**Product:** brushless AC servo motor with a holding brake and shaft-angle feedback

**Who and why**
- A rental firm hires out gantry loaders and packaging modules.
- Motors move from site to site, get knocked and hosed, and hold loads on vertical axes.

**Performance**
- 11.3 Nm continuous at standstill, 39 Nm peak; 3 kW at 3,000 rpm.
- Hold 15 Nm with the power off.
- Even at crawl speed: unloaded torque varies by less than 0.2 Nm over a turn.
- 500 N across the middle of the shaft end with 150 N along it, either way: 15,000 hours at 3,000 rpm.
- Report absolute angle within one turn.

**Must fit**
- Flange to fit IEC FF130 mountings: spigot 110 x 3.5, four 9 mm holes on a 130 mm circle. Bolts go in from the motor side.
- Shaft end 19 x 40, 6 mm key, M6 thread.
- Existing 400 V drives: 7 A continuous, 28 A peak. They read encoders or resolvers and have an over-temperature input.
- Screened four-core power cable, 9 mm across.
- Signal and 24 V brake cable with a 13-contact MIL-DTL-38999 series II plug, shell 10.
- Both cables arrive from the shaft side, above the motor.

**Limits**
- At most 300 mm behind the flange face, 65 mm from the axis sideways and below, 110 mm above it.
- At most 15 kg, for one fitter to lift.
- IP65, air to 40 °C, bolted to an aluminium plate 305 x 305 x 15.
- Brake and sensor circuits safely separated from the 400 V.
- The hire depot changes the shaft seal and the feedback unit without disturbing the winding.

**Business**
- 400 a year; factory cost €700.
- The maker is a small motor works with a machine shop and winding room. It has no foundry, and tooling money stops at €80,000.

---

**What the ratings ask**

3 kW at 3,000 rpm is 3,000 / 314 = 9.55 Nm, so standstill sets the continuous torque. The drive gives 7 A for 11.3 Nm: the motor must make 1.61 Nm/A. Its generated voltage at 3,000 rpm must also stay well below 400 V.

**Magnets, and no gearbox**

A standard 3 kW induction motor weighs over 20 kg and is about 200 mm wide, so it fails on both. A small motor with a 4:1 gearbox would turn at 12,000 rpm and bring backlash to a positioning axis. I choose permanent magnets driving the shaft directly.

**Torque from a 115 mm square**

A 130 mm square would use all the allowed width. Torque goes with diameter squared times length, so it would save about 26 mm of stack, but length is not short. I take 115 mm and a stator 104.2 mm across, bored 60 and 120 mm long. At 11.3 Nm the pull on the bore is 11.3 / (2π × 0.03² × 0.12) = 17 kPa, which suits a motor cooled only by its skin and flange.

Twelve teeth each carry one coil. A winding spread over many slots would need heads of some 30 mm at each end. These stand 11 mm off the stack, so less copper lies outside the iron, where it makes heat but no torque.

Each coil has 32 turns of 1.06 mm wire, with four coils in series per phase. I estimate 0.19 Wb of flux linkage. With four pole pairs that gives 1.5 × 4 × 0.19 × √2 = 1.61 Nm/A. The line voltage is about 98 V per 1,000 rpm, or 294 V at full speed. At 7 A the wire carries 7 / 0.88 = 8 A/mm².

The rotor is 59 mm over its glass band, which leaves a 0.5 mm gap. It has eight poles of 3 mm NdFeB magnets on three packs of sheets. Twelve slots and eight poles detent every 15°. The packs are therefore stepped by 5°, so that their detents cancel. Both outer packs use one sheet, turned over at the rear.

**Sheets and case at €700**

A motor needs 343 stator sheets, 137,200 a year. At 20 seconds each, laser cutting would take 760 hours, so I spend tooling money on stamping dies. One rotor die makes both rotor sheets by indexing some of its punches.

The case gets no casting die. Over 245 mm, one degree of draft would take 4.3 mm from a wall that is 5.5 mm at the flats. An extruded 6063 section needs no draft and only a cheap die. In steel the case would weigh about 5 kg more and break the mass limit.

The mounting bolts need room behind the flange, so four corner pockets, 47 mm long, are milled into the case. Beside them it is bored 100 mm instead of 104. That leaves 4.7 mm of wall where 2.7 would remain, and makes the shoulder that stops the stator.

The stator is shrunk in. At 180 °C the bore opens by 104 × 23.4e-6 × 160 = 0.39 mm, more than the greatest interference, about 0.25. At 120 °C the nominal 0.2 falls to 0.08, and at the tolerance limits to 0.01. I estimate that this still holds about 100 Nm. A key only guides the stack down the hot bore.

**Shaft and bearings**

The bearings' middles are 199.5 mm apart and the side load acts 42.5 mm ahead of the front one. That bearing carries 500 × 242 / 199.5 = 607 N. A wave washer preloads the pair with up to 200 N, and an outward pull adds 150. The equivalent load is about 0.56 × 607 + 1.8 × 350 = 970 N. A 6205, rated 14 kN, gives (14,000 / 970)³ = 3,000 million turns, or 16,700 hours. A slimmer 6005, rated 11.9 kN, would give about 10,000.

The 6205 is held both ways by shoulders and circlips. The rear 6204 slides in its seat, because the aluminium case grows more than the steel shaft. I expect about 115 °C at the bearings. They have steel shields and polyurea-ester grease, since nitrile seals would not last.

The shaft is 42CrMo4. Under the output keyway 15.5 mm remains, and 39 Nm twists a round of that size to 16 × 39,000 / (π × 15.5³) = 53 MPa. The keyway's ends raise that up to three times, to 160 MPa; quenched and tempered, the steel bears about 250 reversed. The side load adds only 16 MPa of bending at the shoulder. The seal track must be hardened and ground.

**The brake sits beside the fixed bearing**

The bought brake holds 18 Nm and works across a 0.3 mm gap. At the rear, 190 mm from the fixed bearing, case and shaft would differ by 11.4e-6 × 190 × 95 = 0.2 mm when hot. That is most of the gap. I screw the brake to the front shield, and shims set the gap.

Its leads must then pass the stator. They lie in a moulded duct in a notch of the stack's back. The duct also holds a plug, which the brake's socket meets in the last 4 mm as the front shield goes home.

**Angle feedback in the heat**

An encoder's electronics would sit at about the limit of their temperature range. A size 15 resolver has only windings and iron. It sits behind the rear bearing under its own cover, and three clamps let it be turned for phasing.

**Two voltages in one box**

The terminal box is milled from 6061, since 400 a year does not pay for a casting die. An earthed wall parts the 400 V from the signals, and each side has its own opening into the case. The power cable enters by an M16 screened gland. Brake, resolver and thermistors share the signal receptacle. Three thermistors, one on a coil of each phase, trip at 140 °C.

**Order of building, and the depot's work**

- The wound stator goes into the hot case from the rear, down to its shoulder.
- Box, receptacle, gland and leads follow while the rear is open.
- The rotor, with front shield and brake, slides in from the front.
- The rear shield, shaft seal, resolver and covers close the motor.

A dowel clocks each shield. Alone, the front one would carry 39 / 0.058 = 672 N at 54 MPa in shear, where even soft steel yields at about 135.

The seal comes out from the flange face. The resolver comes out after the back cover, which two of its own screws jack off. A new resolver must be phased on a drive.

**Check against the brief**

- 11.3 Nm continuous: open, and to be tested. The brake's 24 W of heat comes on top of 150 W in the copper; with both I estimate 125 °C in the winding, 15 K below the trip. That takes the phases as equally warm. Stopped at the worst angle, one carries 9.9 A and makes twice the average heat, which could take it past the trip. Its temperature must be worked out before release, and the winding's heat path improved if it reaches the trip.
- 39 Nm peak at 28 A: to be tested; the shaft and dowel carry it.
- 3 kW at 3,000 rpm: open, and to be tested. I estimate 135 °C in the winding, only 5 K below the trip, and the thermistors' own tolerance is 5 K. Either they must be ordered for a higher trip within class F, or the motor must run cooler.
- 15 Nm hold: open. The brake is rated 18 Nm, but its magnets weaken with heat, and a vertical axis could then drop its load. What it holds when hot is to be tested. Before the design is released, it must be ordered with at least 15 Nm guaranteed at the temperature it reaches at 3 kW in air of 40 °C, by estimate about 120 °C. That may mean a larger brake and with it a longer case, for which 35 mm of the allowed 300 are free. The model still has the brake rated 18 Nm, without that guarantee, and the case that fits it.
- Torque variation below 0.2 Nm: to be tested; I expect under 0.1.
- Shaft loads for 15,000 hours: open. The bearing rating gives 16,700, but the grease may fail sooner. Grease life at 115 °C is to be worked out with the bearing's maker and tested; if it falls short, another grease or cooler bearings are needed.
- Absolute angle: met within one turn by the two-pole resolver.
- Flange, shaft end, drive inputs and cables: met. The spigot is 110 x 3.5, with four 9 mm holes on 130 mm open to the pockets; the shaft end is 19 x 40 with a 6 mm key and M6 thread. The drive reads resolver and thermistors. The gland takes 6 to 10 mm, the receptacle has 13 pins, and both face the shaft side.
- Size: met. 265 mm behind the face, 57.5 mm sideways and below, 98.4 mm above the axis.
- Mass: met by estimate, 12.5 kg.
- IP65: to be tested. There are O-rings at the shields and back cover, gaskets at the box and a lip seal on the shaft.
- Separation: to be tested at high voltage. The wall in the box and the double insulation of the brake and thermistor leads serve it.
- Depot service: met for seal and resolver. The brake needs the rotor drawn out.
- €700 and €80,000: not costed; parts and dies must be priced before release. The extruded case, stamped sheets and shared rotor die serve them.

design.py (build123d, millimetres) builds the pieces and their assembly, and ends with product, the parts list, where each made piece names the folder of its shop programs. Its other words: bodies: what moves as one, the first standing still; joins: how the copies of a body hold; joints: a tree, each at 0 in the pose drawn; cables: drawn only; order: each copy with the way it comes from, and how far; show: about six seconds of the product at work; stands: false if it is held, hung or bolted down; mounted: what a wall, door or bench holds; yearly: how many are made in a year; spec: the ratings, loads, sizes and flows of such a product; drives: what moves each axis; tools: tool points with their payload; tolerances: datums, sizes and fits that matter, by piece. Part 1 of 2:

FILE: design.py
"""Brushless AC servo motor: 115 frame, 11.3 Nm, 3000 rpm, 8 poles, with holding brake and resolver."""
from math import cos, radians, sin, tan

from build123d import *


# Round pieces have z along the motor's axis, toward the rear, and y up. Stations (_Z) count from the flange face.
FRAME, LENGTH, PLATE_T = 115, 265, 10
LEAD_IN, BREAK = 1, 0.5
PITCH = {3: 0.5, 4: 0.7, 5: 0.8, 6: 1, 10: 0.75, 16: 1.5}
CLEAR = {3: 3.4, 4: 4.5, 5: 5.5}
SINK_D = 6.8  # countersink for ISO 10642 M3
PILOT_PLAY = 0.03  # off the pilot
CORD, CORD_GROOVE_W, CORD_GROOVE_DEPTH, CORD_LAND = 2, 2.65, 1.5, 3  # O-ring grooves

# Flange to IEC 60072 FF130
SPIGOT_D, SPIGOT_H, SPIGOT_INSIDE_D, SPIGOT_SLOPE = 110, 3.5, 100, 1.5
FACE_RELIEF = 1  # inside the spigot the face lies behind the shaft's shoulder, so that a wide hub runs clear
MOUNT_CIRCLE, MOUNT_D, FLANGE_CHAMFER = 130, 9, 10
TIE_R, TIE_ANGLE, TIE_BORE_D = 59, 60, 7.5  # the four screws that hold the shield
TIE_BORE_DEPTH, TIE_THREAD_L = 5, 12.5
DOWEL_D, DOWEL_L, DOWEL_R, DOWEL_ANGLE, DOWEL_IN_CASE, DOWEL_HOLE_DEPTH = 4, 12, 58, 300, 7, 5.5
REAR_DOWEL_ANGLE, DOWEL_PRESS_D, DOWEL_SLIP_D = 240, 3.98, 4.03

# Case
CASE_L, CASE_CHAMFER = LENGTH - 2 * PLATE_T, 12
CASE_END_Z = PLATE_T + CASE_L
POCKET_L, POCKET_EDGE, POCKET_R, POCKET_FILLET = 47, 34, 16, 4
FRONT_BORE, STATOR_BORE, RUN_OUT_D, RUN_OUT_L = 100, 104, 104.6, 3.5  # the stator's seat is honed, with a run-out at its shoulder
RELIEF_D, RELIEF_REACH, RELIEF_L, BRAKE_LEAD_ANGLE = 32, 52.3, 30, 60  # way for the lead duct past the stator's shoulder
# The key goes in first and guides the stack down the hot case; the shrink fit takes the torque.
STATOR_KEY, STATOR_KEY_Z, STATOR_KEY_ANGLE, STATOR_KEY_R = (6, 6, 12), 200, 90, 49.9
REAR_SCREW_R, REAR_BORE_D, REAR_BORE_DEPTH, REAR_THREAD_L = 63, 10, 5.5, 13

# Front shield: seal, fixed bearing 6205 and brake seat
SEAL_D, SEAL_Z, SEAL_W = 42, 5, 7
LAND_D, LAND_W, SHOULDER_D = 37, 2, 45
FRONT_BEARING, FRONT_BEARING_Z, FRONT_RING_D = (25, 52, 15), 15, 33.6  # bore, outside, width
FRONT_SEAT_D, BALL_D, RACE_DEPTH = 51.99, 7.9, 0.5
BORE_CLIP_GROOVE_D, BORE_CLIP_GROOVE_W, BORE_CLIP_T = 55, 2.15, 2  # DIN 472 52 x 2
CLIP_PLAY = 0.03  # between a circlip and the flank that bears it
BORE_CLIP_FLANK = FRONT_BEARING_Z + FRONT_BEARING[2] + BORE_CLIP_T + CLIP_PLAY
FRONT_PILOT_L, FRONT_HUB_D = 9, 96
BRAKE_Z, BRAKE_BOSS_D, BRAKE_BOSS_H, BRAKE_SCREW_R, BRAKE_THREAD_L = 34, 62, 2, 44, 9.5
HOLLOW_R, HOLLOW_W, HOLLOW_ARC, HOLLOW_DEPTH = 39, 12, 56, 22  # pockets between the four ribs

# Permanent-magnet brake, 18 Nm, drawn released
BRAKE_D, BRAKE_BORE, BRAKE_L, BRAKE_FLANGE_T, BRAKE_GAP = 80, 45, 26, 4, 0.3
ARMATURE_D, ARMATURE_T, HUB_D, HUB_FLANGE_D, HUB_FLANGE_T, HUB_Z, HUB_L = 78, 5, 42, 72, 4, 46, 24
BRAKE_SOCKET_R, BRAKE_SOCKET_Z, BRAKE_PLUG_IN = 45, 58, 4  # the socket slides onto its plug after the front dowel has clocked the shield
SHIM_D, SHIM_T = 42, 0.5  # DIN 988, one each side of the hub: other pairs of the same total set the air gap

# Stator: 12 slots, one coil on each tooth
STACK_Z, SHEETS, SHEET = 86, 343, 0.35
STACK_L = SHEETS * SHEET
STACK_END_Z = STACK_Z + STACK_L
SHRINK = 0.2  # the case is heated to 180 C; at 120 C it still grips by 0.08, or 0.01 at the limits, which holds over twice the peak torque
STATOR_D, STATOR_INSIDE_D, TEETH = STATOR_BORE + SHRINK, 60, 12
TOOTH_W, TOOTH_TIP, TOOTH_ROOT, SLOT_MOUTH, SLOT_FILLET = 8, 32, 46, 3.5, 0.5
HALF_PITCH = 180 / TEETH
NOTCH_ANGLES, NOTCH_W, NOTCH_FLOOR = (STATOR_KEY_ANGLE, BRAKE_LEAD_ANGLE), 6.1, 49.7
LINER_T, LINER_OVER = 0.25, 3
WEDGE_T, WEDGE_W, WEDGE_REACH, WEDGE_OVER = 0.8, 6.4, 47, 8
INSULATOR_D, INSULATOR_BASE_T, INSULATOR_WALL, INSULATOR_H, INSULATOR_DRAFT = 99.2, 1.5, 1.9, 14, 1
SADDLE_H, SADDLE_R, CHEEK_T, CHEEK_W, CHEEK_H, CHEEK_FILLET = 4.5, 1.2, 1.6, 13, 10.5, 0.4
SADDLE_WALL = 1.7
TAB_W, TAB_H, TAB_ANGLES = 3, 2.5, (45, 195, 285)
COIL_FROM, COIL_TO, NEEDLE_LANE, WIRE_D, TURNS = 33.1, 45.6, 3, 1.06, 32  # the enamelled turns fill 70% of a coil's side
COIL_END_AT, COIL_END_APART, COIL_END_OVER = 43.5, 8, 1.4
BOARD_T, BOARD_INSIDE_D, BOARD_NOTCH_W, BOARD_NOTCH_FLOOR, COIL_HOLE_D = 1.6, 63, 3.4, 47.3, 1.4
BOARD_Z = STACK_END_Z + INSULATOR_H
PHASE_PAD_R, PHASE_PAD_ANGLES, PHASE_HOLE_D = 44, (108, 138, 168), 1.7
PTC_R, PTC_TEETH, PTC_W, PTC_L, PTC_T = 37, (1, 2, 3), 4, 6, 2  # neighbouring teeth: one sensor on a coil of each phase
SLEEVE_R, SLEEVE_ANGLE, SLEEVE_D, SLEEVE_BORE, SLEEVE_L, SLEEVE_UNDER, SLEEVE_HOLE_D = 45, 75, 3.7, 2.7, 7, 1, 3.8
DUCT_W, DUCT_H, DUCT_WALL, DUCT_END_Z, DUCT_DRAFT = 5, 2.2, 1, 228, 1

# Rotor: 8 poles on three bonded packs, each turned on by a third of the 15 degrees from one detent to the next, which cancels them
POLES, PACKS, PACK_SHEETS, CORE_SHEET, SKEW = 8, 3, 80, 0.5, 5
PACK_L, PACK_SKEWS = PACK_SHEETS * CORE_SHEET, (SKEW, 0, -SKEW)
CORE_L = PACKS * PACK_L
CORE_END_Z = STACK_Z + CORE_L
MAGNET_T, MAGNET_L, MAGNET_ARC = 3, 39.8, 38
CORE_D, CORE_BORE, BAND_T, BAND_OVER = 52.4, 31.95, 0.3, 3  # heated to 180 C, the balance plates slide on freely and the packs are pressed home
MAGNET_D = CORE_D + 2 * MAGNET_T
NIB_W, NIB_H, CORE_HOLE_D, CORE_HOLE_R = 3, 1.2, 4, 19.5
CORE_KEYWAY_Z, CORE_KEYWAY_L, CORE_KEYWAY_W, CORE_KEYWAY_DEPTH, CORE_TAB_W, CORE_TAB_H = 149, 134, 6, 2.5, 5.9, 2
BALANCE_T, BALANCE_BORE = 6, 31.92

# Rear shield: floating bearing 6204, size 15 resolver and back cover
REAR_BEARING, REAR_BEARING_Z, REAR_RING_D, REAR_SEAT_D = (20, 47, 14), 215, 28.6, 47.01
WAVE_D, WAVE_INSIDE_D, WAVE_T, WAVE_H, WAVE_FREE_H, WAVE_BITE, WAVES = 46.5, 39, 0.5, 3, 4.3, 0.2, 4
WAVE_SEAT_Z = REAR_BEARING_Z + REAR_BEARING[2] + WAVE_H
REAR_HUB_D, REAR_HUB_Z, REAR_PILOT_Z, REAR_WALL_BORE = 58, 213.5, 244, 32
RESOLVER_D, RESOLVER_RIM_D, RESOLVER_RIM_T, RESOLVER_Z, RESOLVER_L = 37, 40, 2, 235, 16
RESOLVER_BORE, RESOLVER_ROTOR_D, RESOLVER_SEAT_D = 21, 20.4, 37.03
RESOLVER_END_Z = RESOLVER_Z + RESOLVER_L
ROOM_D, ROOM_Z = 80, RESOLVER_END_Z - RESOLVER_RIM_T
WINDOW_R, WINDOW_W, WINDOW_ARC, WINDOW_ANGLE = 34, 9, 30, 70  # the resolver's plug passes straight through it as the shield goes on
RESOLVER_SOCKET_R, RESOLVER_SOCKET_Z = 20.5, 256.5
CLAMPS, CLAMP_R, CLAMP_ANGLE, CLAMP_THREAD_L = 3, 23.5, 30, 7.5
CLAMP_D, CLAMP_T, CLAMP_FOOT_D, CLAMP_FOOT_H = 10, 2.5, 6, 1.8
COVER_D, COVER_RECESS_D, COVER_T, COVER_PILOT_L, COVER_INSIDE_D = 99.6, 100, 3, 8, 72
COVER_SCREW_R, COVER_THREAD_L, JACK_ANGLE = 45, 8, 45  # two of the cover's own screws jack it out

# Shaft end to IEC 60072: 19 j6 x 40, DIN 332 M6 x 16, key DIN 6885 A 6 x 6 x 32
SHAFT_D, SHAFT_L, SHAFT_THREAD_L, SHAFT_CENTRE_D, KEY_ANGLE = 19, 40, 16, 9, 165
OUTPUT_KEY, OUTPUT_KEYWAY_DEPTH, OUTPUT_KEY_Z = (6, 6, 32), 3.5, -20  # width, height, length
BRAKE_KEY, BRAKE_KEYWAY_DEPTH, BRAKE_KEY_Z = (8, 7, 16), 4, 58
TRACK_D, TRACK_LEAD_L = 24.96, 1.5  # shoulder for the hub and track for the seal; the bearing passes over it
FRONT_JOURNAL_D, BRAKE_SEAT_D, COLLAR_D, CORE_SEAT_D = 25.01, 29.99, 38, 32
NECK_D, REAR_JOURNAL_D, SPACER_D, RESOLVER_PIN_D, TAIL_THREAD_D, TAIL_Z = 26, 20.01, 16, 11.99, 10, 258
UNDERCUT_W, UNDERCUT_DEPTH, THREAD_RELIEF_D, TAIL_CENTRE_D = 2, 0.3, 8.8, 4
FRONT_STEPS = [  # diameter, free end, shoulder
    (SHAFT_D, -SHAFT_L, 0),
    (FRONT_JOURNAL_D, 0, FRONT_BEARING_Z + FRONT_BEARING[2]),
    (BRAKE_SEAT_D, FRONT_BEARING_Z + FRONT_BEARING[2], HUB_Z + HUB_L + SHIM_T),
]
REAR_STEPS = [
    (TAIL_THREAD_D, TAIL_Z, RESOLVER_END_Z - UNDERCUT_W),
    (RESOLVER_PIN_D, RESOLVER_END_Z - UNDERCUT_W, RESOLVER_Z),
    (SPACER_D, RESOLVER_Z, REAR_BEARING_Z + REAR_BEARING[2] + 1),
    (REAR_JOURNAL_D, REAR_BEARING_Z + REAR_BEARING[2] + 1, REAR_BEARING_Z),
    (NECK_D, REAR_BEARING_Z, CORE_END_Z + BALANCE_T + 1),
    (CORE_SEAT_D, CORE_END_Z + BALANCE_T + 1, STACK_Z - BALANCE_T),
]
GROUND_STEPS = [step for step in FRONT_STEPS + REAR_STEPS if step[0] not in (TAIL_THREAD_D, SPACER_D, NECK_D)]
KEY_PRESS = 0.03  # keyways are P9
KEYWAYS = [  # diameter, middle, length, width, depth
    (SHAFT_D, OUTPUT_KEY_Z, OUTPUT_KEY[2], OUTPUT_KEY[0] - KEY_PRESS, OUTPUT_KEYWAY_DEPTH),
    (BRAKE_SEAT_D, BRAKE_KEY_Z, BRAKE_KEY[2], BRAKE_KEY[0] - KEY_PRESS, BRAKE_KEYWAY_DEPTH),
    (CORE_SEAT_D, CORE_KEYWAY_Z, CORE_KEYWAY_L, CORE_KEYWAY_W, CORE_KEYWAY_DEPTH),
]
BEARING_CLIP = (23.9, 1.3, 1.2, FRONT_BEARING_Z)  # DIN 471 25: groove diameter and width, ring, face that it holds
HUB_CLIP = (28.6, 1.6, 1.5, HUB_Z - SHIM_T)  # DIN 471 30
CLIP_GROOVES = [(d, face - ring - CLIP_PLAY, face - ring - CLIP_PLAY + width) for d, width, ring, face in (BEARING_CLIP, HUB_CLIP)]
TRACK_END_Z = CLIP_GROOVES[0][1]

# Least and greatest diameters of the fits that are held closer than their process usually gives
FRONT_JOURNAL_LIMITS, REAR_JOURNAL_LIMITS = (25.002, 25.011), (20.002, 20.011)  # k5
FRONT_SEAT_LIMITS, REAR_SEAT_LIMITS = (51.985, 52.004), (47, 47.016)  # K6 for the fixed bearing, H6 for the floating one
STATOR_LIMITS, CORE_BORE_LIMITS = (104.15, 104.25), (31.917, 31.983)  # as stamped

# Terminal box: x to the right, y toward the rear, z up from the seat of its base gasket
BOX_W, BOX_H, BOX_CORNER_R, BOX_Z = 65, 34.5, 3, 221
LID_T, LID_SCREW_PITCH, LID_THREAD_L = 4, 56, 6
GASKET_T, GASKET_GAP = 1.5, 1.2  # free and squeezed
BOX_PAD_W, BOX_LIP_W, GASKET_PLAY = 58, 1, 0.2  # pad and lip are the stops that set the gaskets' squeeze
BOX_ROOM_W, BOX_ROOM_L, BOX_ROOM_R, BOX_ROOM_Y, BOX_FLOOR = 57, 51, 10, 1.5, 5
BOX_SCREW_PITCH, BOX_THREAD_L = (45, 36), 7
# An earthed wall parts the low voltages, behind the receptacle, from the 400 V behind the gland; each side has its own opening into the case.
PARTITION_X, PARTITION_T, PARTITION_R = -4.5, 2, 7.5
SLOT_L, SLOT_W, SIGNAL_SLOT, POWER_SLOT = 16, 10, (-12.5, 13, 90), (9, 17, 0)  # x, y and angle
LEAD_SLOTS = [SIGNAL_SLOT, POWER_SLOT]
GROMMET_L, GROMMET_WALL, GROMMET_GRIP, GROMMET_RIM, GROMMET_RIM_T = 15, 1.1, 0.1, 0.8, 1
ENTRY_X, ENTRY_H, GLAND_THREAD_D, GLAND_THREAD_L = 15, 21, 16, 8
ENTRY_DEPTH, RECEPTACLE_THREAD_L = 12, 6.2  # the receptacle's screws end in the wall
# Receptacle to MIL-DTL-38999 series II, shell 10
RECEPTACLE_W, RECEPTACLE_T, RECEPTACLE_PITCH, RECEPTACLE_D, RECEPTACLE_L = 24.2, 1.8, 18.3, 15, 11.5
RECEPTACLE_HOLE_D, RECEPTACLE_BACK_D, RECEPTACLE_BACK_L, RECEPTACLE_SEAL_T, RECEPTACLE_SEAL_GAP = 15, 14.3, 14, 1, 0.8
TERMINAL_W, TERMINAL_L, TERMINAL_T, TERMINAL_X, TERMINAL_Y = 29, 16, 15.5, 12.5, 1
TERMINAL_PITCH, TERMINAL_ENTRY_H, TERMINAL_CLAMP, TERMINAL_SCREWS_APART = 10, 11, (4.6, 12, 6), 8
TERMINAL_WAYS = [(TERMINAL_X + k * TERMINAL_PITCH, TERMINAL_Y) for k in (-1, 0, 1)]
TERMINAL_SCREWS = [(TERMINAL_X + k * TERMINAL_PITCH / 2, TERMINAL_Y) for k in (-1, 1)]
EARTH_SCREW, LOCK_WASHER_T = (8, -12.5), 0.5  # for the supply's earth core: through the bare floor into the case
PLUG_W, PLUG_T, PLUG_L, PLUG_IN, SOCKET_L = 8, 4, 9, 5, 8  # keyed crimp plugs
SOCKET_X, SOCKET_Y, SOCKET_H, SOCKET_EAR, SOCKET_EAR_T = -22, -2, 7, 7, 2  # mouth of the socket for the stator's plug
SOCKET_SCREW = (SOCKET_X, SOCKET_Y + SOCKET_EAR / 2)

UP = (Align.CENTER, Align.CENTER, Align.MIN)
DOWN = (Align.CENTER, Align.CENTER, Align.MAX)
CUT = Mode.SUBTRACT


def polar(r, angle):
    return r * cos(radians(angle)), r * sin(radians(angle))


def turned(point, angle):
    return tuple(Vector(*point).rotate(Axis.Z, angle))[:2]


def disc(d, z0, z1, mode=Mode.ADD):
    """A round boss, or with CUT a bore, between two heights."""
    with Locations((0, 0, min(z0, z1))):
        Cylinder(d / 2, abs(z1 - z0), align=UP, mode=mode)


def groove(d_outside, d_inside, z0, z1):
    """A turned groove."""
    section = Plane.XZ * Pos((d_outside + d_inside) / 4, (z0 + z1) / 2) * Face.make_rect((d_outside - d_inside) / 2, abs(z1 - z0))
    revolve(section, Axis.Z, mode=CUT)


def rims(builder, *places):
    """The round edges about z with these (diameter, height)."""
    return [edge for edge in builder.edges().filter_by(GeomType.CIRCLE) for d, z in places
            if abs(2 * edge.radius - d) < 1e-3 and (edge.arc_center - Vector(0, 0, z)).length < 1e-3]


def drill_depth(d, thread_l):
    return thread_l + 2 * PITCH[d]


def tapped(d, thread_l):
    """A blind tapped hole down from each current location."""
    Cylinder(d / 2, thread_l, align=DOWN, mode=CUT)
    Cylinder((d - PITCH[d]) / 2, drill_depth(d, thread_l), align=DOWN, mode=CUT)


def facing_front(z):
    """A face at height z that looks toward the shaft end; angles on it count the other way round."""
    return Plane((0, 0, z), x_dir=(1, 0, 0), z_dir=(0, 0, -1))


def square_section(corner):
    with BuildSketch() as section:
        Rectangle(FRAME, FRAME)
        chamfer(section.vertices(), corner)
    return section.sketch


def slot_corners():
    """One stator slot about +x: from the mouth round the tooth tip, flank and root, and back."""
    mouth = ((TOOTH_TIP - SLOT_MOUTH / 2 * sin(radians(HALF_PITCH))) / cos(radians(HALF_PITCH)), -SLOT_MOUTH / 2)
    half = [(STATOR_INSIDE_D / 2 - 1, -SLOT_MOUTH / 2), mouth, turned((TOOTH_TIP, TOOTH_W / 2), -HALF_PITCH), turned((TOOTH_ROOT, TOOTH_W / 2), -HALF_PITCH)]
    return [*half, (TOOTH_ROOT / cos(radians(HALF_PITCH)), 0), *[(x, -y) for x, y in reversed(half)]]


def slot_section():
    with BuildSketch() as slot:
        Polygon(*slot_corners(), align=None)
        fillet(slot.vertices().filter_by(lambda v: abs(abs(v.Y) - SLOT_MOUTH / 2) > 1e-3), SLOT_FILLET)
    return slot.sketch


# ---------------------------------------------------------------- housing

def make_case():
    with BuildPart(mode=Mode.PRIVATE) as pocket:
        with BuildSketch(Plane.XY.offset(-1)):
            with Locations((POCKET_EDGE, POCKET_EDGE)):
                RectangleRounded(FRAME / 2, FRAME / 2, POCKET_R, align=Align.MIN)
        extrude(amount=POCKET_L + 1)
        fillet(pocket.edges().group_by(Axis.Z)[-1], POCKET_FILLET)
    shoulder = STACK_Z - PLATE_T
    with BuildPart() as case:
        extrude(square_section(CASE_CHAMFER), CASE_L)
        disc(FRONT_BORE, 0, shoulder, CUT)
        disc(STATOR_BORE, shoulder, CASE_L, CUT)
        disc(RUN_OUT_D, shoulder, shoulder + RUN_OUT_L, CUT)
        chamfer(rims(case, (FRONT_BORE, 0), (STATOR_BORE, CASE_L)), LEAD_IN)
        with PolarLocations(0, 4):
            add(pocket.part, mode=CUT)
        with Locations(polar(RELIEF_REACH - RELIEF_D / 2, BRAKE_LEAD_ANGLE)):
            disc(RELIEF_D, shoulder - RELIEF_L, shoulder, CUT)
        with Locations(facing_front(0)):
            with PolarLocations(TIE_R, 4, -TIE_ANGLE):
                tapped(4, TIE_THREAD_L)
        with Locations((0, 0, CASE_L)):
            with PolarLocations(REAR_SCREW_R, 4, 45):
                tapped(5, REAR_THREAD_L)
        with Locations(polar(DOWEL_R, DOWEL_ANGLE)):
            disc(DOWEL_PRESS_D, 0, DOWEL_IN_CASE + BREAK, CUT)
        with Locations(polar(DOWEL_R, REAR_DOWEL_ANGLE)):
            disc(DOWEL_PRESS_D, CASE_L - DOWEL_IN_CASE - BREAK, CASE_L, CUT)
        top = Plane((0, FRAME / 2, BOX_Z - PLATE_T), x_dir=(-1, 0, 0), z_dir=(0, 1, 0))
        with BuildSketch(top):
            with Locations(*[Pos(x, y) * Rot(0, 0, angle) for x, y, angle in LEAD_SLOTS]):
                SlotOverall(SLOT_L, SLOT_W)
            with Locations((0, STATOR_KEY_Z - BOX_Z)):
                SlotOverall(STATOR_KEY[2], STATOR_KEY[0] - KEY_PRESS, rotation=90)
            with Locations(EARTH_SCREW):
                Circle(4 / 2)
        extrude(amount=-FRAME / 4, mode=CUT)
        with Locations(top):
            with GridLocations(*BOX_SCREW_PITCH, 2, 2):
                tapped(4, BOX_THREAD_L)
    return case.part


def make_front_shield():
    pilot_d, pilot_end = FRONT_BORE - PILOT_PLAY, PLATE_T + FRONT_PILOT_L
    boss_d, boss_end = BRAKE_BOSS_D - PILOT_PLAY, BRAKE_Z + BRAKE_BOSS_H
    seal_end = SEAL_Z + SEAL_W
    with BuildPart() as shield:
        extrude(square_section(FLANGE_CHAMFER), PLATE_T)
        with PolarLocations(MOUNT_CIRCLE / 2, 4, 45):
            disc(MOUNT_D, 0, PLATE_T, CUT)
        chamfer(shield.edges().group_by(Axis.Z)[0], BREAK)
        disc(SPIGOT_D, -SPIGOT_H, 0)
        with BuildSketch(Plane.XZ):
            Polygon((0, -SPIGOT_H), (SPIGOT_INSIDE_D / 2 + SPIGOT_SLOPE, -SPIGOT_H), (SPIGOT_INSIDE_D / 2, FACE_RELIEF), (0, FACE_RELIEF), align=None)
        revolve(axis=Axis.Z, mode=CUT)
        disc(pilot_d, PLATE_T, pilot_end)
        disc(FRONT_HUB_D, pilot_end, BRAKE_Z)
        disc(boss_d, BRAKE_Z, boss_end)
        groove(FRONT_BORE, FRONT_BORE - 2 * CORD_GROOVE_DEPTH, PLATE_T + CORD_LAND, PLATE_T + CORD_LAND + CORD_GROOVE_W)
        disc(SEAL_D, 0, seal_end, CUT)
        disc(LAND_D, seal_end, seal_end + LAND_W, CUT)
        disc(SHOULDER_D, seal_end + LAND_W, FRONT_BEARING_Z, CUT)
        disc(FRONT_SEAT_D, FRONT_BEARING_Z, boss_end, CUT)
        disc(BORE_CLIP_GROOVE_D, BORE_CLIP_FLANK - BORE_CLIP_GROOVE_W, BORE_CLIP_FLANK, CUT)
        chamfer(rims(shield, (SPIGOT_D, -SPIGOT_H), (FRONT_SEAT_D, boss_end)), LEAD_IN)
        chamfer(rims(shield, (SEAL_D, FACE_RELIEF), (pilot_d, pilot_end), (FRONT_HUB_D, BRAKE_Z), (boss_d, boss_end)), BREAK)
        with BuildSketch(Plane.XY.offset(BRAKE_Z)):
            with PolarLocations(0, 4):
                SlotArc(Edge.make_circle(HOLLOW_R, start_angle=-HOLLOW_ARC / 2, end_angle=HOLLOW_ARC / 2), HOLLOW_W)
        extrude(amount=-HOLLOW_DEPTH, mode=CUT)
        with Locations((0, 0, BRAKE_Z)):
            with PolarLocations(BRAKE_SCREW_R, 4, 45):
                tapped(4, BRAKE_THREAD_L)
        with PolarLocations(TIE_R, 4, TIE_ANGLE):
            disc(TIE_BORE_D, 0, TIE_BORE_DEPTH, CUT)
            disc(CLEAR[4], 0, PLATE_T, CUT)
        with Locations(polar(DOWEL_R, DOWEL_ANGLE)):
            disc(DOWEL_SLIP_D, PLATE_T - DOWEL_HOLE_DEPTH, PLATE_T, CUT)
    return shield.part


def make_rear_shield():
    """Its origin is the middle of the face that lies on the case."""
    hub, pilot, wave_seat, resolver, room = (z - CASE_END_Z for z in (REAR_HUB_Z, REAR_PILOT_Z, WAVE_SEAT_Z, RESOLVER_Z, ROOM_Z))
    pilot_d, recess = STATOR_BORE - PILOT_PLAY, PLATE_T - COVER_T
    with BuildPart() as shield:
        extrude(square_section(CASE_CHAMFER), PLATE_T)
        chamfer(shield.edges().group_by(Axis.Z)[-1], BREAK)
        disc(pilot_d, pilot, 0)
        disc(REAR_HUB_D, hub, pilot)
        groove(STATOR_BORE, STATOR_BORE - 2 * CORD_GROOVE_DEPTH, -CORD_LAND - CORD_GROOVE_W, -CORD_LAND)
        disc(REAR_SEAT_D, hub, wave_seat, CUT)
        disc(REAR_WALL_BORE, wave_seat, resolver, CUT)
        disc(RESOLVER_SEAT_D, resolver - BREAK, room, CUT)
        disc(ROOM_D, room, recess, CUT)
        disc(COVER_RECESS_D, recess, PLATE_T, CUT)
        chamfer(rims(shield, (pilot_d, pilot), (REAR_HUB_D, hub), (REAR_SEAT_D, hub), (ROOM_D, recess)), LEAD_IN)
        chamfer(rims(shield, (RESOLVER_SEAT_D, room)), BREAK)
        with BuildSketch(Plane.XY.offset(room)):
            SlotArc(Edge.make_circle(WINDOW_R, start_angle=WINDOW_ANGLE - WINDOW_ARC / 2, end_angle=WINDOW_ANGLE + WINDOW_ARC / 2), WINDOW_W)
        extrude(amount=pilot - room, mode=CUT)
        with PolarLocations(REAR_SCREW_R, 4, 45):
            disc(REAR_BORE_D, PLATE_T - REAR_BORE_DEPTH, PLATE_T, CUT)
            disc(CLEAR[5], 0, PLATE_T, CUT)
        with Locations((0, 0, room)):
            with PolarLocations(CLAMP_R, CLAMPS, CLAMP_ANGLE):
                tapped(3, CLAMP_THREAD_L)
        with Locations((0, 0, recess)):
            with PolarLocations(COVER_SCREW_R, 4):
                tapped(3, COVER_THREAD_L)
        with Locations(polar(DOWEL_R, REAR_DOWEL_ANGLE)):
            disc(DOWEL_SLIP_D, 0, DOWEL_HOLE_DEPTH, CUT)
    return shield.part


def make_back_cover():
    pilot_d = ROOM_D - 2 * PILOT_PLAY
    with BuildPart() as cover:
        disc(COVER_D, 0, COVER_T)
        disc(pilot_d, -COVER_PILOT_L, 0)
        groove(ROOM_D, ROOM_D - 2 * CORD_GROOVE_DEPTH, -CORD_LAND - CORD_GROOVE_W, -CORD_LAND)
        disc(COVER_INSIDE_D, -COVER_PILOT_L, 0, CUT)
        chamfer(rims(cover, (pilot_d, -COVER_PILOT_L), (COVER_D, COVER_T)), BREAK)
        with Locations((0, 0, COVER_T)):
            with PolarLocations(COVER_SCREW_R, 4):
                CounterSinkHole(CLEAR[3] / 2, SINK_D / 2, COVER_T, 90)
        with PolarLocations(COVER_SCREW_R, 2, JACK_ANGLE):
            disc(3, 0, COVER_T, CUT)
    return cover.part


# ---------------------------------------------------------------- stator

def make_stator_lamination():
    slot = slot_section()
    with BuildPart() as lamination:
        with BuildSketch():
            Circle(STATOR_D / 2)
            Circle(STATOR_INSIDE_D / 2, mode=CUT)
            with PolarLocations(0, TEETH, HALF_PITCH):
                add(slot, mode=CUT)
            with Locations(*[Rot(0, 0, angle) * Pos(NOTCH_FLOOR) for angle in NOTCH_ANGLES]):
                RectangleRounded(NOTCH_W, NOTCH_W, SLOT_FILLET, align=(Align.MIN, Align.CENTER), mode=CUT)
        extrude(amount=SHEET)
    return lamination.part


def liner_corners():
    """The slot's corners, from the point in its mouth where the faces of the two tooth tips would meet."""
    return [(TOOTH_TIP / cos(radians(HALF_PITCH)), 0), *slot_corners()[2:-2]]


def make_slot_liner():
    """It ends at the edges of the slot's mouth, clear of the winding needle."""
    corners = liner_corners()
    with BuildPart() as liner:
        with BuildSketch() as section:
            Polygon(*corners, align=None)
            fillet(section.vertices().sort_by_distance(corners[0])[1:], SLOT_FILLET)
            add(offset(section.sketch, -LINER_T, kind=Kind.INTERSECTION, mode=Mode.PRIVATE), mode=CUT)
            with Locations(corners[0]):
                Rectangle(SLOT_MOUTH, SLOT_MOUTH, mode=CUT)
        extrude(amount=STACK_L / 2 + LINER_OVER, both=True)
    return liner.part


def wedge_corners():
    """A T about +x: its foot lies on the liner behind both tooth tips, its web stands in the needle's lane."""
    def foot(height, y):
        return (TOOTH_TIP + LINER_T + height) / cos(radians(HALF_PITCH)) - y * tan(radians(HALF_PITCH)), -y
    half = [foot(0, WEDGE_W / 2), foot(WEDGE_T, WEDGE_W / 2), foot(WEDGE_T, WEDGE_T / 2), (WEDGE_REACH, -WEDGE_T / 2)]
    return [foot(0, 0), *half, *[(x, -y) for x, y in reversed(half)]]


def make_slot_wedge():
    """Pushed in after winding: it shuts the slot and parts its two phases, on into the coil heads."""
    with BuildPart() as wedge:
        with BuildSketch():
            Polygon(*wedge_corners(), align=None)
        extrude(amount=STACK_L / 2 + WEDGE_OVER, both=True)
    return wedge.part


def saddle_core():
    """The hollow under one saddle, which keeps its wall even."""
    with BuildPart(mode=Mode.PRIVATE) as core:
        with BuildSketch():
            with Locations((TOOTH_TIP + SADDLE_WALL / 2, 0)):
                RectangleRounded(TOOTH_ROOT - TOOTH_TIP, TOOTH_W - 2 * SADDLE_WALL, SADDLE_R, align=(Align.MIN, Align.CENTER))
        extrude(amount=SADDLE_H - SADDLE_WALL, taper=INSULATOR_DRAFT)
        fillet(core.edges().group_by(Axis.Z)[-1], SLOT_FILLET)
    return core.part


def make_end_insulator():
    slot, core = slot_section(), saddle_core()
    with BuildPart(mode=Mode.PRIVATE) as tooth:
        with BuildSketch(Plane.YZ.offset(TOOTH_TIP - CHEEK_T / 2)) as saddle:
            Rectangle(TOOTH_W, SADDLE_H, align=(Align.CENTER, Align.MIN))
            fillet(saddle.vertices().group_by(Axis.Y)[-1], SADDLE_R)
        extrude(amount=INSULATOR_D / 2 - INSULATOR_WALL / 2 - TOOTH_TIP + CHEEK_T / 2)
        with BuildSketch():
            with Locations((TOOTH_TIP - CHEEK_T / 2, 0)):
                Rectangle(CHEEK_T, CHEEK_W)
        extrude(amount=CHEEK_H, taper=INSULATOR_DRAFT)
        fillet(tooth.edges().filter_by(Axis.Y).filter_by_position(Axis.Z, SADDLE_H - 0.01, SADDLE_H + 0.01).sort_by(Axis.X)[0], CHEEK_FILLET)
    wall_inside, lean = INSULATOR_D / 2 - INSULATOR_WALL, INSULATOR_H * tan(radians(INSULATOR_DRAFT))
    with BuildPart() as insulator:
        with BuildSketch():
            Circle(INSULATOR_D / 2 - INSULATOR_WALL / 2)
            Circle(TOOTH_TIP + 1, mode=CUT)
            with PolarLocations(0, TEETH, HALF_PITCH):
                add(slot, mode=CUT)
        extrude(amount=INSULATOR_BASE_T)
        with BuildSketch(Plane.XZ):
            Polygon((wall_inside, 0), (INSULATOR_D / 2, 0), (INSULATOR_D / 2 - lean, INSULATOR_H), (wall_inside + lean, INSULATOR_H), align=None)
        revolve(axis=Axis.Z)
        with PolarLocations(0, TEETH):
            add(tooth.part)
            add(core, mode=CUT)
        with BuildSketch(Plane.XY.offset(INSULATOR_H)):
            with Locations(*[Rot(0, 0, angle) * Pos(wall_inside + INSULATOR_WALL / 2) for angle in TAB_ANGLES]):
                Rectangle(INSULATOR_WALL - 4 * lean, TAB_W)
        extrude(amount=TAB_H, taper=INSULATOR_DRAFT)
    return insulator.part


def coil_build(x):
    """How thick the turns lie at this distance from the axis: from the liner to the needle's lane."""
    return x * tan(radians(HALF_PITCH)) - NEEDLE_LANE / 2 / cos(radians(HALF_PITCH)) - TOOTH_W / 2 - LINER_T


def make_coil():
    """The turns round the tooth on +x, with both wire ends standing out at the rear."""
    eye_w, eye_l, eye_r = TOOTH_W + 2 * LINER_T, STACK_L + 2 * SADDLE_H, SADDLE_R + LINER_T
    with BuildPart() as coil:
        for x in (COIL_FROM, COIL_TO):
            build = coil_build(x)
            with BuildSketch(Plane.YZ.offset(x)):
                RectangleRounded(eye_w + 2 * build, eye_l + 2 * build, eye_r + build)
        loft(ruled=True)
        with BuildSketch(Plane.YZ):
            RectangleRounded(eye_w, eye_l, eye_r)
        extrude(amount=TOOTH_ROOT, mode=CUT)
        with Locations((COIL_END_AT, -COIL_END_APART / 2), (COIL_END_AT, COIL_END_APART / 2)):
            disc(WIRE_D, eye_l / 2 + eye_r, STACK_L / 2 + INSULATOR_H + BOARD_T + COIL_END_OVER)
    return coil.part


def make_winding_board():
    with BuildPart() as board:
        with BuildSketch():
            Circle(INSULATOR_D / 2)
            Circle(BOARD_INSIDE_D / 2, mode=CUT)
            with Locations(*[Rot(0, 0, angle) * Pos(BOARD_NOTCH_FLOOR) for angle in TAB_ANGLES]):
                RectangleRounded(2 * BOARD_NOTCH_W, BOARD_NOTCH_W, BREAK, align=(Align.MIN, Align.CENTER), mode=CUT)
            with PolarLocations(COIL_END_AT, TEETH):
                with GridLocations(0, COIL_END_APART, 1, 2):
                    Circle(COIL_HOLE_D / 2, mode=CUT)
            with Locations(*[polar(PHASE_PAD_R, angle) for angle in PHASE_PAD_ANGLES]):
                Circle(PHASE_HOLE_D / 2, mode=CUT)
            with Locations(polar(SLEEVE_R, SLEEVE_ANGLE)):
                Circle(SLEEVE_HOLE_D / 2, mode=CUT)
        extrude(amount=BOARD_T)
    return board.part


def make_thermistor():
    """With its two insulating sleeves."""
    with BuildPart() as thermistor:
        Box(PTC_W, PTC_L, PTC_T, align=UP)
        fillet(thermistor.edges().filter_by(Axis.Y), PTC_T / 4)
    return thermistor.part


def make_lead_sleeve():
    with BuildPart() as sleeve:
        disc(SLEEVE_D, 0, SLEEVE_L)
        disc(SLEEVE_BORE, 0, SLEEVE_L, CUT)
    return sleeve.part


def duct_steps(inside):
    """The lead duct's outside, or its hollow, in three depths from its open side: channel, seat for the plug, cheeks behind the plug."""
    nose, plug_back, back, end = (z - STACK_Z for z in (BRAKE_SOCKET_Z + BREAK, BRAKE_SOCKET_Z + PLUG_L - BRAKE_PLUG_IN, STACK_Z - INSULATOR_H, DUCT_END_Z))
    seat = DUCT_H + NOTCH_FLOOR - BRAKE_SOCKET_R - PLUG_T / 2
    steps = [(nose, end, DUCT_H), (nose, back, seat), (plug_back, back, seat + PLUG_T)]
    if inside:
        steps = [(nose + DUCT_WALL, end + DUCT_WALL, DUCT_H - DUCT_WALL), (nose + DUCT_WALL, back - DUCT_WALL, seat - DUCT_WALL), (plug_back - BREAK, back - DUCT_WALL, seat + PLUG_T)]
    with BuildPart(mode=Mode.PRIVATE) as body:
        for x0, x1, depth in steps:
            with BuildSketch(Plane(((x0 + x1) / 2, 0, DUCT_H), z_dir=(0, 0, -1), x_dir=(1, 0, 0))):
                Rectangle(x1 - x0, DUCT_W - 2 * DUCT_WALL * inside)
            extrude(amount=depth, taper=DUCT_DRAFT)
    return body.part


def make_lead_duct():
    """x along the stator from its front face, z outward from the floor of its notch. It keeps the brake's leads off the sheets' edges,
    the armature and the winding board, and holds their plug in the way of the brake's socket."""
    outside, hollow = duct_steps(False), duct_steps(True)
    with BuildPart() as duct:
        add(outside)
        add(hollow, mode=CUT)
    return duct.part


# ---------------------------------------------------------------- rotor

def keyway_plane(d, z, angle=KEY_ANGLE):
    """Tangent to this diameter, x along the shaft."""
    return Plane((*polar(d / 2, angle), z), x_dir=(0, 0, 1), z_dir=(*polar(1, angle), 0))


def make_shaft():
    with BuildPart() as shaft:
        disc(COLLAR_D, FRONT_STEPS[-1][2], REAR_STEPS[-1][2])
        for d, end, shoulder in FRONT_STEPS[::-1] + REAR_STEPS[::-1]:
            disc(d, end, shoulder)
        for d, end, shoulder in GROUND_STEPS:
            groove(d + 1, d - 2 * UNDERCUT_DEPTH, shoulder, shoulder + (UNDERCUT_W if end > shoulder else -UNDERCUT_W))
        groove(TAIL_THREAD_D + 1, THREAD_RELIEF_D, REAR_STEPS[0][2], REAR_STEPS[0][2] + UNDERCUT_W)
        for clip_groove in CLIP_GROOVES:
            groove(COLLAR_D, *clip_groove)
        with BuildSketch(Plane.XZ):
            Polygon((TRACK_D / 2 - BREAK, 0), (COLLAR_D / 2, 0), (COLLAR_D / 2, TRACK_END_Z), (TRACK_D / 2, TRACK_END_Z), (TRACK_D / 2, TRACK_LEAD_L), align=None)
        revolve(axis=Axis.Z, mode=CUT)
        chamfer(rims(shaft, *[step[:2] for step in (FRONT_STEPS + REAR_STEPS)[2:]], (COLLAR_D, FRONT_STEPS[-1][2]), (COLLAR_D, REAR_STEPS[-1][2])), BREAK)
        chamfer(rims(shaft, (SHAFT_D, -SHAFT_L)), LEAD_IN)
        with Locations(facing_front(-SHAFT_L)):
            tapped(6, SHAFT_THREAD_L)
            Cone(0, SHAFT_CENTRE_D / 2, SHAFT_CENTRE_D / 2 / tan(radians(30)), align=DOWN, mode=CUT)
        with Locations((0, 0, TAIL_Z)):
            Cone(0, TAIL_CENTRE_D / 2, TAIL_CENTRE_D / 2 / tan(radians(30)), align=DOWN, mode=CUT)
        for d, z, length, width, depth in KEYWAYS:
            with BuildSketch(keyway_plane(d, z)):
                SlotOverall(length, width)
            extrude(amount=-depth, mode=CUT)
    return shaft.part


def make_rotor_lamination(skew=0):
    """The tab on +x runs in the shaft's long keyway; the nibs space the magnets."""
    with BuildPart() as lamination:
        with BuildSketch():
            Circle(CORE_D / 2)
            with PolarLocations(CORE_D / 2, POLES, skew):
                RectangleRounded(2 * NIB_H, NIB_W, SLOT_FILLET)
            Circle(CORE_BORE / 2, mode=CUT)
            with Locations((CORE_SEAT_D / 2, 0)):
                RectangleRounded(2 * CORE_TAB_H, CORE_TAB_W, SLOT_FILLET)
            with PolarLocations(CORE_HOLE_R, POLES, 180 / POLES + skew):
                Circle(CORE_HOLE_D / 2, mode=CUT)
        extrude(amount=CORE_SHEET)
    return lamination.part


def make_skewed_lamination():
    """For the two outer packs; the rear one is turned over."""
    return make_rotor_lamination(SKEW)


def make_balance_plate():
    with BuildPart() as plate:
        disc(MAGNET_D, 0, BALANCE_T)
        disc(BALANCE_BORE, 0, BALANCE_T, CUT)
        chamfer(plate.edges().filter_by(GeomType.CIRCLE), BREAK)
    return plate.part


def make_magnet():
    with BuildPart() as magnet:
        with BuildSketch(Plane.XZ.rotated((0, 0, -MAGNET_ARC / 2))):
            with Locations((CORE_D / 2, 0)):
                Rectangle(MAGNET_T, MAGNET_L, align=(Align.MIN, Align.CENTER))
        revolve(axis=Axis.Z, revolution_arc=MAGNET_ARC)
    return magnet.part


def make_rotor_band():
    with BuildPart() as band:
        disc(MAGNET_D + 2 * BAND_T, -BAND_OVER, CORE_L + BAND_OVER)
        disc(MAGNET_D, -BAND_OVER, CORE_L + BAND_OVER, CUT)
    return band.part


def make_resolver_clamp():
    """The foot stops just short of the shield, so that the rim bears on the resolver."""
    with BuildPart() as clamp:
        disc(CLAMP_D, 0, CLAMP_T)
        disc(CLAMP_FOOT_D, -CLAMP_FOOT_H, 0)
        disc(CLEAR[3], -CLAMP_FOOT_H, CLAMP_T, CUT)
    return clamp.part


# ---------------------------------------------------------------- terminal box

def box_front(x):
    return Plane((x, -BOX_W / 2, ENTRY_H), x_dir=(1, 0, 0), z_dir=(0, -1, 0))


def box_room(grow=0):
    """Width, length and corner radius of the room, or of an outline that much outside it."""
    return BOX_ROOM_W + 2 * grow, BOX_ROOM_L + 2 * grow, BOX_ROOM_R + grow


def box_pad(grow=0):
    return BOX_PAD_W + 2 * grow, BOX_PAD_W + 2 * grow, BOX_CORNER_R + grow


def make_terminal_box():
    with BuildPart() as box:
        with BuildSketch():
            RectangleRounded(BOX_W, BOX_W, BOX_CORNER_R)
        extrude(amount=BOX_H)
        with BuildSketch():
            RectangleRounded(*box_pad())
        extrude(amount=-GASKET_GAP)
        with BuildSketch(Plane((0, BOX_ROOM_Y, BOX_H))):
            RectangleRounded(*box_room(BOX_LIP_W))
        extrude(amount=GASKET_GAP)
        with BuildSketch(Plane((0, BOX_ROOM_Y, BOX_FLOOR))) as rooms:
            RectangleRounded(*box_room())
            with Locations((PARTITION_X, 0)):
                Rectangle(PARTITION_T, BOX_W, mode=CUT)
            fillet(rooms.vertices().filter_by_position(Axis.X, PARTITION_X - PARTITION_T, PARTITION_X + PARTITION_T), PARTITION_R)
        extrude(amount=BOX_H, mode=CUT)
        with BuildSketch(Plane.XY.offset(-GASKET_GAP)):
            with Locations(*[Pos(x, y) * Rot(0, 0, angle) for x, y, angle in LEAD_SLOTS]):
                SlotOverall(SLOT_L, SLOT_W)
            with GridLocations(*BOX_SCREW_PITCH, 2, 2):
                Circle(CLEAR[4] / 2)
            with Locations(EARTH_SCREW):
                Circle(CLEAR[4] / 2)
            with Locations(*TERMINAL_SCREWS, SOCKET_SCREW):
                Circle(3 / 2)
        extrude(amount=GASKET_GAP + BOX_FLOOR, mode=CUT)
        with Locations((0, 0, BOX_H)):
            with GridLocations(LID_SCREW_PITCH, LID_SCREW_PITCH, 2, 2):
                tapped(3, LID_THREAD_L)
        with BuildSketch(box_front(0)):
            with Locations((ENTRY_X, 0)):
                Circle(GLAND_THREAD_D / 2)
            with Locations((-ENTRY_X, 0)):
                Circle(RECEPTACLE_HOLE_D / 2)
        extrude(amount=-ENTRY_DEPTH, mode=CUT)
        with Locations(box_front(-ENTRY_X)):
            with GridLocations(RECEPTACLE_PITCH, RECEPTACLE_PITCH, 2, 2):
                tapped(3, RECEPTACLE_THREAD_L)
        chamfer(box.edges().group_by(Axis.Y)[0].filter_by(GeomType.CIRCLE).filter_by(lambda edge: abs(2 * edge.radius - RECEPTACLE_HOLE_D) < 1e-3), BREAK)
    return box.part


def make_lid():
    with BuildPart() as lid:
        with BuildSketch():
            RectangleRounded(BOX_W, BOX_W, BOX_CORNER_R)
        extrude(amount=LID_T)
        with Locations((0, 0, LID_T)):
            with GridLocations(LID_SCREW_PITCH, LID_SCREW_PITCH, 2, 2):
                CounterSinkHole(CLEAR[3] / 2, SINK_D / 2, LID_T, 90)
    return lid.part


def make_lid_gasket():
    with BuildPart() as gasket:
        with BuildSketch():
            RectangleRounded(BOX_W, BOX_W, BOX_CORNER_R)
            with Locations((0, BOX_ROOM_Y)):
                RectangleRounded(*box_room(BOX_LIP_W + GASKET_PLAY), mode=CUT)
            with GridLocations(LID_SCREW_PITCH, LID_SCREW_PITCH, 2, 2):
                Circle(CLEAR[3] / 2, mode=CUT)
        extrude(amount=GASKET_T)
    return gasket.part


def make_base_gasket():
    with BuildPart() as gasket:
        with BuildSketch():
            RectangleRounded(BOX_W, BOX_W, BOX_CORNER_R)
            RectangleRounded(*box_pad(GASKET_PLAY), mode=CUT)
        extrude(amount=GASKET_T)
    return gasket.part


def lead_opening(grow):
    with BuildSketch() as opening:
        SlotOverall(SLOT_L + 2 * grow, SLOT_W + 2 * grow)
    return opening.sketch


def make_lead_grommet():
    """Lines an opening through the box's floor and the case's wall; its rim lies on the floor."""
    with BuildPart() as grommet:
        extrude(lead_opening(GROMMET_GRIP), -GROMMET_L)
        extrude(lead_opening(GROMMET_RIM), GROMMET_RIM_T)
        extrude(lead_opening(GROMMET_GRIP - GROMMET_WALL), GROMMET_L, both=True, mode=CUT)
    return grommet.part

# ---------------------------------------------------------------- bought units, to their catalogue sizes

def plug_section(grow=0):
    """One corner is cut off as the key."""
    with BuildSketch() as section:
        Rectangle(PLUG_W + 2 * grow, PLUG_T + 2 * grow)
        chamfer(section.vertices().group_by(Axis.X)[-1].sort_by(Axis.Y)[-1], 1)
    return section.sketch


def socket_room():
    """What a socket leaves free for the plug and its two catches, about the socket's mouth."""
    with BuildPart(mode=Mode.PRIVATE) as room:
        extrude(plug_section(0.05), -PLUG_IN)
        with Locations((0, 0, -PLUG_IN + 1.5)):
            Box(2.4, PLUG_T + 1, 2.1)
    return room.part


def make_plug():
    with BuildPart() as plug:
        extrude(Pos(0, 0, -PLUG_IN) * plug_section(), PLUG_L)
        with BuildSketch(Plane.YZ):
            Polygon((-PLUG_T / 2, 0.5 - PLUG_IN), (PLUG_T / 2, 0.5 - PLUG_IN), (PLUG_T / 2 + 0.4, 2.5 - PLUG_IN), (-PLUG_T / 2 - 0.4, 2.5 - PLUG_IN), align=None)
        extrude(amount=1, both=True)
    return plug.part


def make_brake_plug():
    """For mating blind: a tapered nose and no catch."""
    with BuildPart() as plug:
        extrude(Pos(0, 0, -BRAKE_PLUG_IN) * plug_section(), PLUG_L)
        chamfer(plug.edges().group_by(Axis.Z)[0], 0.6)
    return plug.part


def make_stator_socket():
    """Its mouth is at the origin and looks along z; the ear lies on the box's floor, toward -y."""
    room = socket_room()
    with BuildPart() as socket:
        with Locations((0, -SOCKET_H, 0)):
            Box(PLUG_W + 2, SOCKET_H + PLUG_T / 2 + 1.5, SOCKET_L, align=(Align.CENTER, Align.MIN, Align.MAX))
            Box(SOCKET_EAR, SOCKET_EAR_T, SOCKET_EAR, align=(Align.CENTER, Align.MIN, Align.MIN))
        with Locations((0, -SOCKET_H, SOCKET_EAR / 2)):
            Cylinder(CLEAR[3] / 2, 2 * SOCKET_EAR_T, rotation=(90, 0, 0), mode=CUT)
        add(room, mode=CUT)
    return socket.part


def make_brake_magnet():
    socket = Rot(0, 0, BRAKE_LEAD_ANGLE) * Pos(BRAKE_SOCKET_R, 0, BRAKE_SOCKET_Z - BRAKE_Z) * Rot(0, 0, -90)
    with BuildPart() as magnet:
        disc(BRAKE_D, 0, BRAKE_L)
        disc(FRONT_HUB_D, 0, BRAKE_FLANGE_T)
        disc(BRAKE_BORE, 0, BRAKE_L, CUT)
        disc(BRAKE_BOSS_D, 0, BRAKE_BOSS_H + BREAK, CUT)
        chamfer(rims(magnet, (BRAKE_BOSS_D, 0)), BREAK)
        groove(BRAKE_D - 10, BRAKE_BORE + 11, BRAKE_L - 1, BRAKE_L)  # the potted coil between the two pole rings
        with PolarLocations(BRAKE_SCREW_R, 4, 45):
            disc(CLEAR[4], 0, BRAKE_FLANGE_T, CUT)
        with Locations(socket * Pos(0, -1.5)):
            Box(PLUG_W + 2, PLUG_T + 6, SOCKET_L, align=DOWN)
        extrude(socket * plug_section(0.05), -BRAKE_PLUG_IN - BREAK, mode=CUT)
    return magnet.part


def make_brake_armature():
    """Hub, flat spring and armature disc, riveted together."""
    face, flange = BRAKE_Z + BRAKE_L + BRAKE_GAP - HUB_Z, HUB_L - HUB_FLANGE_T
    bore, (key_w, key_h, _) = round(BRAKE_SEAT_D), BRAKE_KEY
    with BuildPart() as armature:
        disc(ARMATURE_D, face, face + ARMATURE_T)
        disc(HUB_FLANGE_D - 4, face + ARMATURE_T, flange)
        disc(BRAKE_BORE + 2, face, flange, CUT)
        disc(HUB_FLANGE_D, flange, HUB_L)
        disc(HUB_D, 0, HUB_L)
        with PolarLocations(HUB_FLANGE_D / 2 - 6, 6, 30):
            disc(5, HUB_L, HUB_L + 1)
        disc(bore, 0, HUB_L, CUT)
        chamfer(rims(armature, (bore, HUB_L)), BREAK)
        Box(bore / 2 + key_h - BRAKE_KEYWAY_DEPTH + 0.3, key_w + 0.02, HUB_L, align=(Align.MIN, Align.CENTER, Align.MIN), mode=CUT)
    return armature.part


def make_resolver_stator():
    """A keyed socket on its rear face looks outward."""
    room = socket_room()
    with BuildPart() as stator:
        disc(RESOLVER_D, 0, RESOLVER_L)
        disc(RESOLVER_RIM_D, RESOLVER_L - RESOLVER_RIM_T, RESOLVER_L)
        disc(RESOLVER_BORE, 0, RESOLVER_L, CUT)
        chamfer(rims(stator, (RESOLVER_D, 0)), BREAK)
        with Locations((RESOLVER_SOCKET_R, 0, RESOLVER_L)):
            Box(SOCKET_L, PLUG_W + 2, RESOLVER_SOCKET_Z - RESOLVER_END_Z + PLUG_T / 2 + 1.5, align=(Align.MAX, Align.CENTER, Align.MIN))
        with Locations(Plane.YZ.offset(RESOLVER_SOCKET_R) * Pos(0, RESOLVER_SOCKET_Z - RESOLVER_Z)):
            add(room, mode=CUT)
    return stator.part


def make_resolver_rotor():
    with BuildPart() as rotor:
        disc(RESOLVER_ROTOR_D, 0, RESOLVER_L)
        groove(RESOLVER_BORE, RESOLVER_ROTOR_D - 3, RESOLVER_L / 2 - 1, RESOLVER_L / 2 + 1)  # between transformer and pole winding
        disc(round(RESOLVER_PIN_D), 0, RESOLVER_L, CUT)
    return rotor.part


def make_inner_ring(bearing, ring_d):
    bore, _, width = bearing
    with BuildPart() as ring:
        disc(ring_d, 0, width)
        disc(bore, 0, width, CUT)
        chamfer(rims(ring, (bore, 0), (bore, width)), BREAK)
        with Locations((0, 0, width / 2)):
            Torus(ring_d / 2 + BALL_D / 2 - RACE_DEPTH, BALL_D / 2 + 0.02, mode=CUT)
    return ring.part


def make_outer_ring(bearing, ring_d):
    """With its balls and shields."""
    _, outside, width = bearing
    with BuildPart() as ring:
        disc(outside, 0, width)
        disc(ring_d + 0.6, 0, width, CUT)
        chamfer(rims(ring, (outside, 0), (outside, width)), BREAK)
        with Locations((0, 0, width / 2)):
            Torus(ring_d / 2 + BALL_D / 2 - RACE_DEPTH, BALL_D / 2)
        for z in (0, width):
            groove(outside - 8, ring_d, z - 0.3, z + 0.3)
    return ring.part


def make_circlip(groove_d, thickness, width, inside=False):
    """DIN 471, or with inside DIN 472: an eccentric ring with two eyes at its gap."""
    way = -1 if inside else 1
    with BuildPart() as clip:
        with BuildSketch():
            with Locations((0, -way * width / 5)):
                Circle(groove_d / 2 + way * width * 0.8)
            if inside:
                Circle(groove_d / 2)
                with Locations((0, width / 5)):
                    Circle(groove_d / 2 - width * 0.8, mode=CUT)
            with Locations(*[(x * width, groove_d / 2 + way * width * 0.65) for x in (-0.9, 0.9)]):
                Circle(width * 0.7)
                Circle(width * 0.25, mode=CUT)
            Circle(groove_d / 2, mode=Mode.INTERSECT if inside else CUT)
            Rectangle(width * 0.6, groove_d, align=(Align.CENTER, Align.MIN), mode=CUT)
        extrude(amount=thickness)
    return clip.part


def make_wave_washer():
    """At its working height, biting a little into the bearing."""
    swing = (WAVE_H + WAVE_BITE - WAVE_T) / 2
    edges = [Edge.make_spline([Vector(*polar(d / 2, a), swing * (1 + cos(radians(WAVES * a)))) for a in range(0, 360, 10)], periodic=True) for d in (WAVE_INSIDE_D, WAVE_D)]
    with BuildPart() as washer:
        add(Solid.extrude(Face.make_surface_from_curves(*edges), (0, 0, WAVE_T)))
    return washer.part


def make_shaft_seal():
    """DIN 3760 A: the closed face looks outward; the lip grips its track by 0.3."""
    outside, lip = SEAL_D / 2 + 0.1, TRACK_D / 2 - 0.3
    with BuildPart() as seal:
        with BuildSketch(Plane.XZ):
            Polygon((lip + 1, 0), (outside, 0), (outside, SEAL_W - 1), (outside - 0.6, SEAL_W), (outside - 2, SEAL_W), (outside - 2, 2),
                    (lip + 3, 2), (lip + 3, 6.5), (lip + 1, 6.5), (lip, 5.3), (lip + 1, 3), align=None)
        revolve(axis=Axis.Z)
    return seal.part


def make_o_ring(bore_d):
    with BuildPart() as ring:
        Torus(bore_d / 2 - CORD_GROOVE_DEPTH + CORD / 2, CORD / 2)
    return ring.part


def make_key(size):
    width, height, length = size
    with BuildPart() as key:
        with BuildSketch():
            SlotOverall(length, width)
        extrude(amount=height)
        chamfer(key.edges().group_by(Axis.Z)[-1] + key.edges().group_by(Axis.Z)[0], 0.3)
    return key.part


def make_receptacle():
    """Bayonet shell with its master key and 13 crimp pins."""
    mouth, insert = RECEPTACLE_T + RECEPTACLE_L, RECEPTACLE_T + 3
    with BuildPart() as receptacle:
        with BuildSketch():
            RectangleRounded(RECEPTACLE_W, RECEPTACLE_W, 3)
            with GridLocations(RECEPTACLE_PITCH, RECEPTACLE_PITCH, 2, 2):
                Circle(1.6, mode=CUT)
        extrude(amount=RECEPTACLE_T)
        disc(RECEPTACLE_D, RECEPTACLE_T, mouth)
        disc(RECEPTACLE_BACK_D, -RECEPTACLE_BACK_L, 0)
        with Locations((0, 0, mouth - 3)):
            with PolarLocations(RECEPTACLE_D / 2, 3, 90):
                Cylinder(1, 2, rotation=(0, 90, 0))
        disc(RECEPTACLE_D - 2.6, insert, mouth, CUT)
        with Locations((0, RECEPTACLE_D / 2 - 1.4, insert)):
            Box(2, 1.2, mouth - insert, align=UP, mode=CUT)
        for r, count in ((1.4, 3), (3.9, 10)):
            with PolarLocations(r, count, 90):
                disc(0.8, insert, mouth - 3)
    return receptacle.part


def make_receptacle_gasket():
    with BuildPart() as gasket:
        with BuildSketch():
            RectangleRounded(RECEPTACLE_W, RECEPTACLE_W, 3)
            Circle(RECEPTACLE_HOLE_D / 2, mode=CUT)
            with GridLocations(RECEPTACLE_PITCH, RECEPTACLE_PITCH, 2, 2):
                Circle(1.6, mode=CUT)
        extrude(amount=RECEPTACLE_SEAL_T)
    return gasket.part


def make_gland():
    flats, body_h, nut_z, nut_end, length, dome_d, cable_d = 19, 4, 7, 15, 22, 18, 10
    with BuildPart() as gland:
        disc(dome_d, nut_end, length)
        fillet(rims(gland, (dome_d, length)), 3.5)
        for z0, z1 in ((0, body_h), (nut_z, nut_end)):
            with BuildSketch(Plane.XY.offset(z0)):
                RegularPolygon(flats / 2, 6, major_radius=False)
                Circle(flats / 2 + 1, mode=Mode.INTERSECT)
            extrude(amount=z1 - z0)
        disc(GLAND_THREAD_D, -GLAND_THREAD_L, nut_z)
        disc(cable_d, -GLAND_THREAD_L, nut_end, CUT)
        disc(cable_d, nut_end + 2, length, CUT)  # a blanking disc shuts it until the drive's cable goes in
    return gland.part


def make_terminal_board():
    """Three ways: the supply's cores go in at the front, the motor's at the rear; the screws lie deep in turrets."""
    with BuildPart() as board:
        with BuildSketch():
            RectangleRounded(TERMINAL_W, TERMINAL_L, 1)
        extrude(amount=TERMINAL_T)
        with GridLocations(TERMINAL_PITCH, TERMINAL_SCREWS_APART, 3, 2):
            disc(6, TERMINAL_T, TERMINAL_T + 5)
            disc(4, TERMINAL_ENTRY_H, TERMINAL_T + 5, CUT)
        with Locations((0, 0, TERMINAL_ENTRY_H)):
            with GridLocations(TERMINAL_PITCH, 0, 3, 1):
                Box(*TERMINAL_CLAMP, mode=CUT)
                Cylinder(2.1, TERMINAL_L, rotation=(90, 0, 0), mode=CUT)
        with GridLocations(TERMINAL_PITCH, 0, 2, 1):
            disc(CLEAR[3], 0, TERMINAL_T, CUT)
    return board.part


def make_terminal_clamp():
    """The brass of one way, with the heads of its two screws."""
    top = TERMINAL_CLAMP[2] / 2 + 3
    with BuildPart() as clamp:
        Box(*TERMINAL_CLAMP)
        with GridLocations(0, TERMINAL_SCREWS_APART, 1, 2):
            disc(3.8, 0, top)
            with Locations((0, 0, top)):
                Box(4, 0.6, 1, align=DOWN, mode=CUT)
        Cylinder(1.6, TERMINAL_L, rotation=(90, 0, 0), mode=CUT)
    return clamp.part


def shank(d, length):
    disc(d, -length + 0.12 * d, 0)
    with Locations((0, 0, -length)):
        Cone(0.38 * d, d / 2, 0.12 * d, align=UP)
